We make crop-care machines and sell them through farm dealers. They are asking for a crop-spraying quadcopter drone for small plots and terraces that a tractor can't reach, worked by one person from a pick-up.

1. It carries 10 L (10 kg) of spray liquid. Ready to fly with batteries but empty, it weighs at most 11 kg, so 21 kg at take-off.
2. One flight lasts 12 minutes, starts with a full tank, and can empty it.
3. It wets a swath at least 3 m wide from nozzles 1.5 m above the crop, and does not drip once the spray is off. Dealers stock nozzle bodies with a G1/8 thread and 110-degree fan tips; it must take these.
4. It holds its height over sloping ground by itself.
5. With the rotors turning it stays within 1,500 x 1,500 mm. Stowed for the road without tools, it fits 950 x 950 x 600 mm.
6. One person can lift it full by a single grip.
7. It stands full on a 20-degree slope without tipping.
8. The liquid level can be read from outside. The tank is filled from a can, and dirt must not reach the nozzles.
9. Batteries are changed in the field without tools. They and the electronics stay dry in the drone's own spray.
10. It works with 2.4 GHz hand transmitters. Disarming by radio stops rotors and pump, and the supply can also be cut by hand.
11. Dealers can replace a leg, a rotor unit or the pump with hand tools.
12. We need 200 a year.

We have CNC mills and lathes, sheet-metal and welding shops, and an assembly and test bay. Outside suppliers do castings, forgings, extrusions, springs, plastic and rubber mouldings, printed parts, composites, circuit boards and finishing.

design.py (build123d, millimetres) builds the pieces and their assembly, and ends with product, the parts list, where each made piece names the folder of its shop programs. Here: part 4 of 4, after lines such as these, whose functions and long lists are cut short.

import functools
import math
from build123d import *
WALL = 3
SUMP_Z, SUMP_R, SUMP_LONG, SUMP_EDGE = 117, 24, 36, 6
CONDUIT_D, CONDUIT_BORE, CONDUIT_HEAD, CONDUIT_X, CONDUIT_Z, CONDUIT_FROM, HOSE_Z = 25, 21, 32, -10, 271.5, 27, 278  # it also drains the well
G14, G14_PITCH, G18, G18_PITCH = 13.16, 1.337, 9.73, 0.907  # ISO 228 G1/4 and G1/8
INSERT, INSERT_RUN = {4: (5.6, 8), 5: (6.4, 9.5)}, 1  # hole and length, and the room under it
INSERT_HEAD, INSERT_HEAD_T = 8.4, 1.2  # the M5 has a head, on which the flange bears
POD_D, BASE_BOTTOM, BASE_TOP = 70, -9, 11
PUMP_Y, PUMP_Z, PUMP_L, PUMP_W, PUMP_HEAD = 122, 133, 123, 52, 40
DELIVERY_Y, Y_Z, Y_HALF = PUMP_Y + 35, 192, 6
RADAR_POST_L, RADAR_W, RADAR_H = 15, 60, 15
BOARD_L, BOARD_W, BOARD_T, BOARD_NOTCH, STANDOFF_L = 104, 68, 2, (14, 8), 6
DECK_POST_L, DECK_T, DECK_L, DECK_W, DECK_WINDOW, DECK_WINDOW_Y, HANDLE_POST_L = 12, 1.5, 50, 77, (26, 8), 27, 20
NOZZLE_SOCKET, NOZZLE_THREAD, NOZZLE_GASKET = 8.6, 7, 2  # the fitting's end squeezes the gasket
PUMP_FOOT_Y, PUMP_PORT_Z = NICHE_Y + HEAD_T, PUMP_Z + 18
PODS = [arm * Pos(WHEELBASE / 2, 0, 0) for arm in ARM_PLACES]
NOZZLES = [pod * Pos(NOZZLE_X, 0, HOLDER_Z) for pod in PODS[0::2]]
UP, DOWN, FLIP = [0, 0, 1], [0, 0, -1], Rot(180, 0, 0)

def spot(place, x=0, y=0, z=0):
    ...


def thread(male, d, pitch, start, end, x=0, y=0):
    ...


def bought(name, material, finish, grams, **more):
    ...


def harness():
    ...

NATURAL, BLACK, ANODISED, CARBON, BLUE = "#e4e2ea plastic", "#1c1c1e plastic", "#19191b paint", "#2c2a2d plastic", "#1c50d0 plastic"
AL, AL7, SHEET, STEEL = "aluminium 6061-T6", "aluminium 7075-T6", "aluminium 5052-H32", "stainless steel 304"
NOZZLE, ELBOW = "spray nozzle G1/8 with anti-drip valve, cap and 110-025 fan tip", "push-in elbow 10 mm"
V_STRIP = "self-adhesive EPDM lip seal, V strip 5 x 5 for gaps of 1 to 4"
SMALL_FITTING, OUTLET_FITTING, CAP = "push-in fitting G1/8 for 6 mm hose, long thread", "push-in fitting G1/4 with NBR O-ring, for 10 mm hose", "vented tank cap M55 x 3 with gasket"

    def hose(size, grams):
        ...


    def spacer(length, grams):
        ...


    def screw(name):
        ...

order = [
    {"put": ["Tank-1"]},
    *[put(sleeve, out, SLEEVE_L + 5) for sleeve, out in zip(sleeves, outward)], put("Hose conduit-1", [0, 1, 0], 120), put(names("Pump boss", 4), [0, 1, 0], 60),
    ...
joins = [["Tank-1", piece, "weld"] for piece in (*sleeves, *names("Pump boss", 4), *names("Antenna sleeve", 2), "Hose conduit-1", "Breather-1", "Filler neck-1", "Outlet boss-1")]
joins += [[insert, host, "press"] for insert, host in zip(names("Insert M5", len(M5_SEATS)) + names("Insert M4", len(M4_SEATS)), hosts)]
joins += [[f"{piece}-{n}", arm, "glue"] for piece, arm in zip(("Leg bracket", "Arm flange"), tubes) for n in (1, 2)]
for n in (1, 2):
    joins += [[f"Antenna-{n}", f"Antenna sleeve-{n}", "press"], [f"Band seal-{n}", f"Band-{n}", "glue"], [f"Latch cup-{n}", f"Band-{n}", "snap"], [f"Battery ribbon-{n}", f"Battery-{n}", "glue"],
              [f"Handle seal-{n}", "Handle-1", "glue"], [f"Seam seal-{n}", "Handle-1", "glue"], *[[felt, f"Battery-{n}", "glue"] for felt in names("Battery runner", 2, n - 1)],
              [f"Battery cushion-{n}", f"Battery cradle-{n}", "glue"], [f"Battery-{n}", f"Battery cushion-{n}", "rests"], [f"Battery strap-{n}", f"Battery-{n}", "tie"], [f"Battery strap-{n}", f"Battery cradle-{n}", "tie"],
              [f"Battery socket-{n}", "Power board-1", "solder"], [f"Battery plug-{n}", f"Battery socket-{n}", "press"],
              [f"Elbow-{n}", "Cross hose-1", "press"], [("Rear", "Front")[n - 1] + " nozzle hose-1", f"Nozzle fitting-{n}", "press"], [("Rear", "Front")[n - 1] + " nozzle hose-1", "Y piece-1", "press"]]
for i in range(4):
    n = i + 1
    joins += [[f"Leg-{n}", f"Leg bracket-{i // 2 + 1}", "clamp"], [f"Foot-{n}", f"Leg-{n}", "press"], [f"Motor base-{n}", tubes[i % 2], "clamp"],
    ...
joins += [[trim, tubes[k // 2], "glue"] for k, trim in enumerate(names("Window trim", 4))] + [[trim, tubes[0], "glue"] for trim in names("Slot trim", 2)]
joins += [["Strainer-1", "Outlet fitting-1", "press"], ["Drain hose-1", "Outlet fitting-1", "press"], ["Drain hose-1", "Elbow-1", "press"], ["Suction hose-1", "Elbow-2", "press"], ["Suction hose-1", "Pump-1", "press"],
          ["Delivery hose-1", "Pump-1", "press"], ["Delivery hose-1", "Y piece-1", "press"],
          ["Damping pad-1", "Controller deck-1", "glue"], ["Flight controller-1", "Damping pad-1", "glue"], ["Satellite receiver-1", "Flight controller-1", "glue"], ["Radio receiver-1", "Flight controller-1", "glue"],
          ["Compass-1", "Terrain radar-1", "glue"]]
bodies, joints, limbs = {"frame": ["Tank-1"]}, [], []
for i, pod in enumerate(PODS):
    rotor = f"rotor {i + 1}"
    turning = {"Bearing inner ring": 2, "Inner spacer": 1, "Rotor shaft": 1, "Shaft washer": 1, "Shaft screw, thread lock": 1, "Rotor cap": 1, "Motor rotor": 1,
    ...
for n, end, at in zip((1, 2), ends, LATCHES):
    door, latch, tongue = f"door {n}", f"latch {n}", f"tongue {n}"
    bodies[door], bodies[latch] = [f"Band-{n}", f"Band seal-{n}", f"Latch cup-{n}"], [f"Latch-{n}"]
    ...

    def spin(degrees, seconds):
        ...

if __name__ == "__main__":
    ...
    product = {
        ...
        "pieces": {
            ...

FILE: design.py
            "Nozzle collar": bought(SMALL_FITTING, "acetal (POM)", BLUE, 0.2),
            "Nozzle body": bought(NOZZLE, "PP", BLACK, 18, threads=[thread(False, G18, G18_PITCH, 0, -NOZZLE_SOCKET)]),
            "Nozzle gasket": bought("flat gasket 5 x 9 x 2, FKM", "rubber FKM", "black rubber", 0.1),
            "Nozzle tip": bought(NOZZLE, "acetal (POM)", "#0c8a58 plastic", 1),
            "Nozzle cap": bought(NOZZLE, "PP", "#0c8a58 plastic", 5),
            "Drain hose": hose("10 x 7.5", 2), "Cross hose": hose("10 x 7.5", 2), "Suction hose": hose("10 x 7.5", 4), "Delivery hose": hose("8 x 5.5", 1),
            "Rear nozzle hose": hose("6 x 4", 14), "Front nozzle hose": hose("6 x 4", 14),
            "Band seal": bought(V_STRIP, "rubber EPDM", "black rubber", 3),
            "Handle seal": bought(V_STRIP, "rubber EPDM", "black rubber", 0.4),
            "Seam seal": bought("self-adhesive EPDM foam tape 2 x 4", "foam", "black rubber", 0.1),
            "Insert M5": bought("heat-set insert M5 x 9.5, knurled, headed, stainless", STEEL, "stainless steel", 1.4, threads=[thread(False, 5, 0.8, INSERT_HEAD_T, -INSERT[5][1])]),
            "Insert M4": bought("heat-set insert M4 x 8, knurled, stainless", STEEL, "stainless steel", 0.8, threads=[thread(False, 4, 0.7, 0, -INSERT[4][1])]),
            "Pivot washer": bought("PTFE thrust washer 8.2 x 18 x 0.5", "PTFE", "dark grey plastic", 0.2),
            "Wave washer": bought("wave spring washer 8.3 x 16 x 0.25, 17-7 PH stainless, 1.4 free, 40 N at 0.7", "spring steel", "stainless steel", 0.3, flexible=True),
            "Handle washer": bought("large washer ISO 7093 M3, stainless", STEEL, "stainless steel", 0.3),
            "Shaft washer": bought("large washer ISO 7093 M4, stainless", STEEL, "stainless steel", 0.8),
            "Radar post": bought("round spacer M3 x 15, tapped through", "aluminium", ANODISED, 0.6, threads=[thread(False, 3, 0.5, 0, RADAR_POST_L)]),
            "Deck post, thread lock": spacer(DECK_POST_L, 2), "Handle post, thread lock": spacer(HANDLE_POST_L, 3.2),
            "Board standoff": {"bought": f"STANDOFF M3x{STANDOFF_L}"},
            "Flange screw, thread lock": screw("ISO7380 M5x14"), "Pivot screw, thread lock": screw("ISO7380 M4x14"), "Shaft screw, thread lock": screw("ISO7380 M4x10"),
            "Pump screw, thread lock": screw("ISO7380 M4x10"), "Belly screw, thread lock": screw("ISO7380 M4x10"), "Cradle screw, thread lock": screw("ISO7380 M4x10"),
            "Carrier screw, thread lock": screw("ISO7380 M3x10"), "Cover screw, thread lock": screw("ISO7380 M3x10"), "Radar screw, nylon patch": screw("ISO7380 M3x10"),
            "Holder screw, thread lock": screw("ISO7380 M3x12"), "Handle screw, thread lock": screw("ISO7380 M3x20"), "Post screw, thread lock": screw("ISO7380 M3x8"),
            "Lock screw, thread lock": screw("ISO7380 M3x6"), "Hub screw, thread lock": screw("ISO4762 M3x8"), "Leg screw": screw("ISO4762 M3x14"), "Clamp screw": screw("ISO4762 M3x16"),
            "Leg nut": screw("ISO10511 M3"), "Clamp nut": screw("ISO10511 M3"),
        },
        "bodies": bodies,
        "joins": joins,
        "joints": joints,
        "limbs": limbs,
        "drives": [{"joint": f"rotor {n}", "by": [f"Motor stator-{n}", f"Motor rotor-{n}"], "rated": 1.8, "peak": 3.4, "speed": 37800, "brake": False} for n in (1, 2, 3, 4)],  # 62 N of lift at the rated torque; a full hover asks 51
        "tools": [{"on": "Tank-1", "at": [0, 0, 275], "payload_kg": 10}],
        "balances": True,
        "carries": [{"on": ["Tank-1"], "newtons": 98}],
        # 43.2 V rail: two 6S packs in series through the power board, each with its own 200 A fuse and 8 AWG leads. Pulling a battery plug cuts everything.
        #   A full hover takes 80 A; board, plugs and packs bear 100 A lasting. One drive may take 55 A, to steer; the flight controller reads the board's shunt,
        #   and holds the sum to the cells' 180 A, which lifts 350 N. It also reads the whole rail and the link between the packs, and so knows each pack: it won't arm
        #   if they differ by 1 V, warns at 20.4 V a pack, and lands at 19.2 V, before a pack's own protection opens at 15 to 18. Balance lead and thermistor serve the charger.
        #   Rotors 1 to 4: an XT60 each, 14 AWG leads unbroken through the arm into the speed controller's potting, three phase leads from its sealed plug to the stator; PWM from the flight controller.
        #   Pump: 2 A, through a fuse on the power board, with its PWM core in the same cable. Radar: through a 0.5 A fuse of its own, with its two UART cores.
        # 5 V rail: step-down converter on the power board, 1 A, of which flight controller, receivers and compass take 0.6. Each lamp hangs on the 5 V output of its speed controller.
        #   One eight-core cable joins board and flight controller (5 V, both voltages, current, pump PWM, radar UART); the compass has a limited port; each antenna has a coaxial lead.
        #   The leads that rise from the well have 80 mm of slack, for plugging them over the bay. That slack and the small plugs are left out, and a signal lead is one cable whatever its cores
        # No brakes or encoders. The drives start disarmed; disarming by radio, or loss of the link, stops rotors and pump.
        "cables": harness(),
        "order": order,
        "show": [{"move": {f"fold {k}": -80 for k in range(1, 9)}, "seconds": 0.8}, {"move": {f"fold {k}": 0 for k in range(1, 9)}, "seconds": 0.8}, {"light": True, "seconds": 0.3},
                 spin(360, 1.2), spin(3240, 3)],
        "spec": {
            "size": [None, None, None],
            "grams": 11000,
            "volts": 43.2, "watts": 2200, "run_hours": 0.2, "use": "outdoor", "rpm": 4400,  # the mean power of a flight, as the tank empties
            "loads": [*[{"on": f"Motor base-{i + 1}", "newtons": 103, "way": UP, "at": spot(pod, z=BASE_TOP)} for i, pod in enumerate(PODS)],  # twice the thrust of a hover
                      {"on": "Handle-1", "newtons": 206, "way": UP}],  # carried full
            "flows": [{"of": "water", "bar": 0.1, "in": [0, 0, SUMP_Z + WALL + 2], "out": [0, PUMP_Y, PUMP_Z + 12], "bore": 2},  # the width of one of the strainer's slots
                      *[{"of": "water", "bar": 3.5, "in": [CONDUIT_X, DELIVERY_Y, PUMP_PORT_Z + 2], "out": spot(at, z=-52), "bore": 3} for at in NOZZLES]],
        },
    }
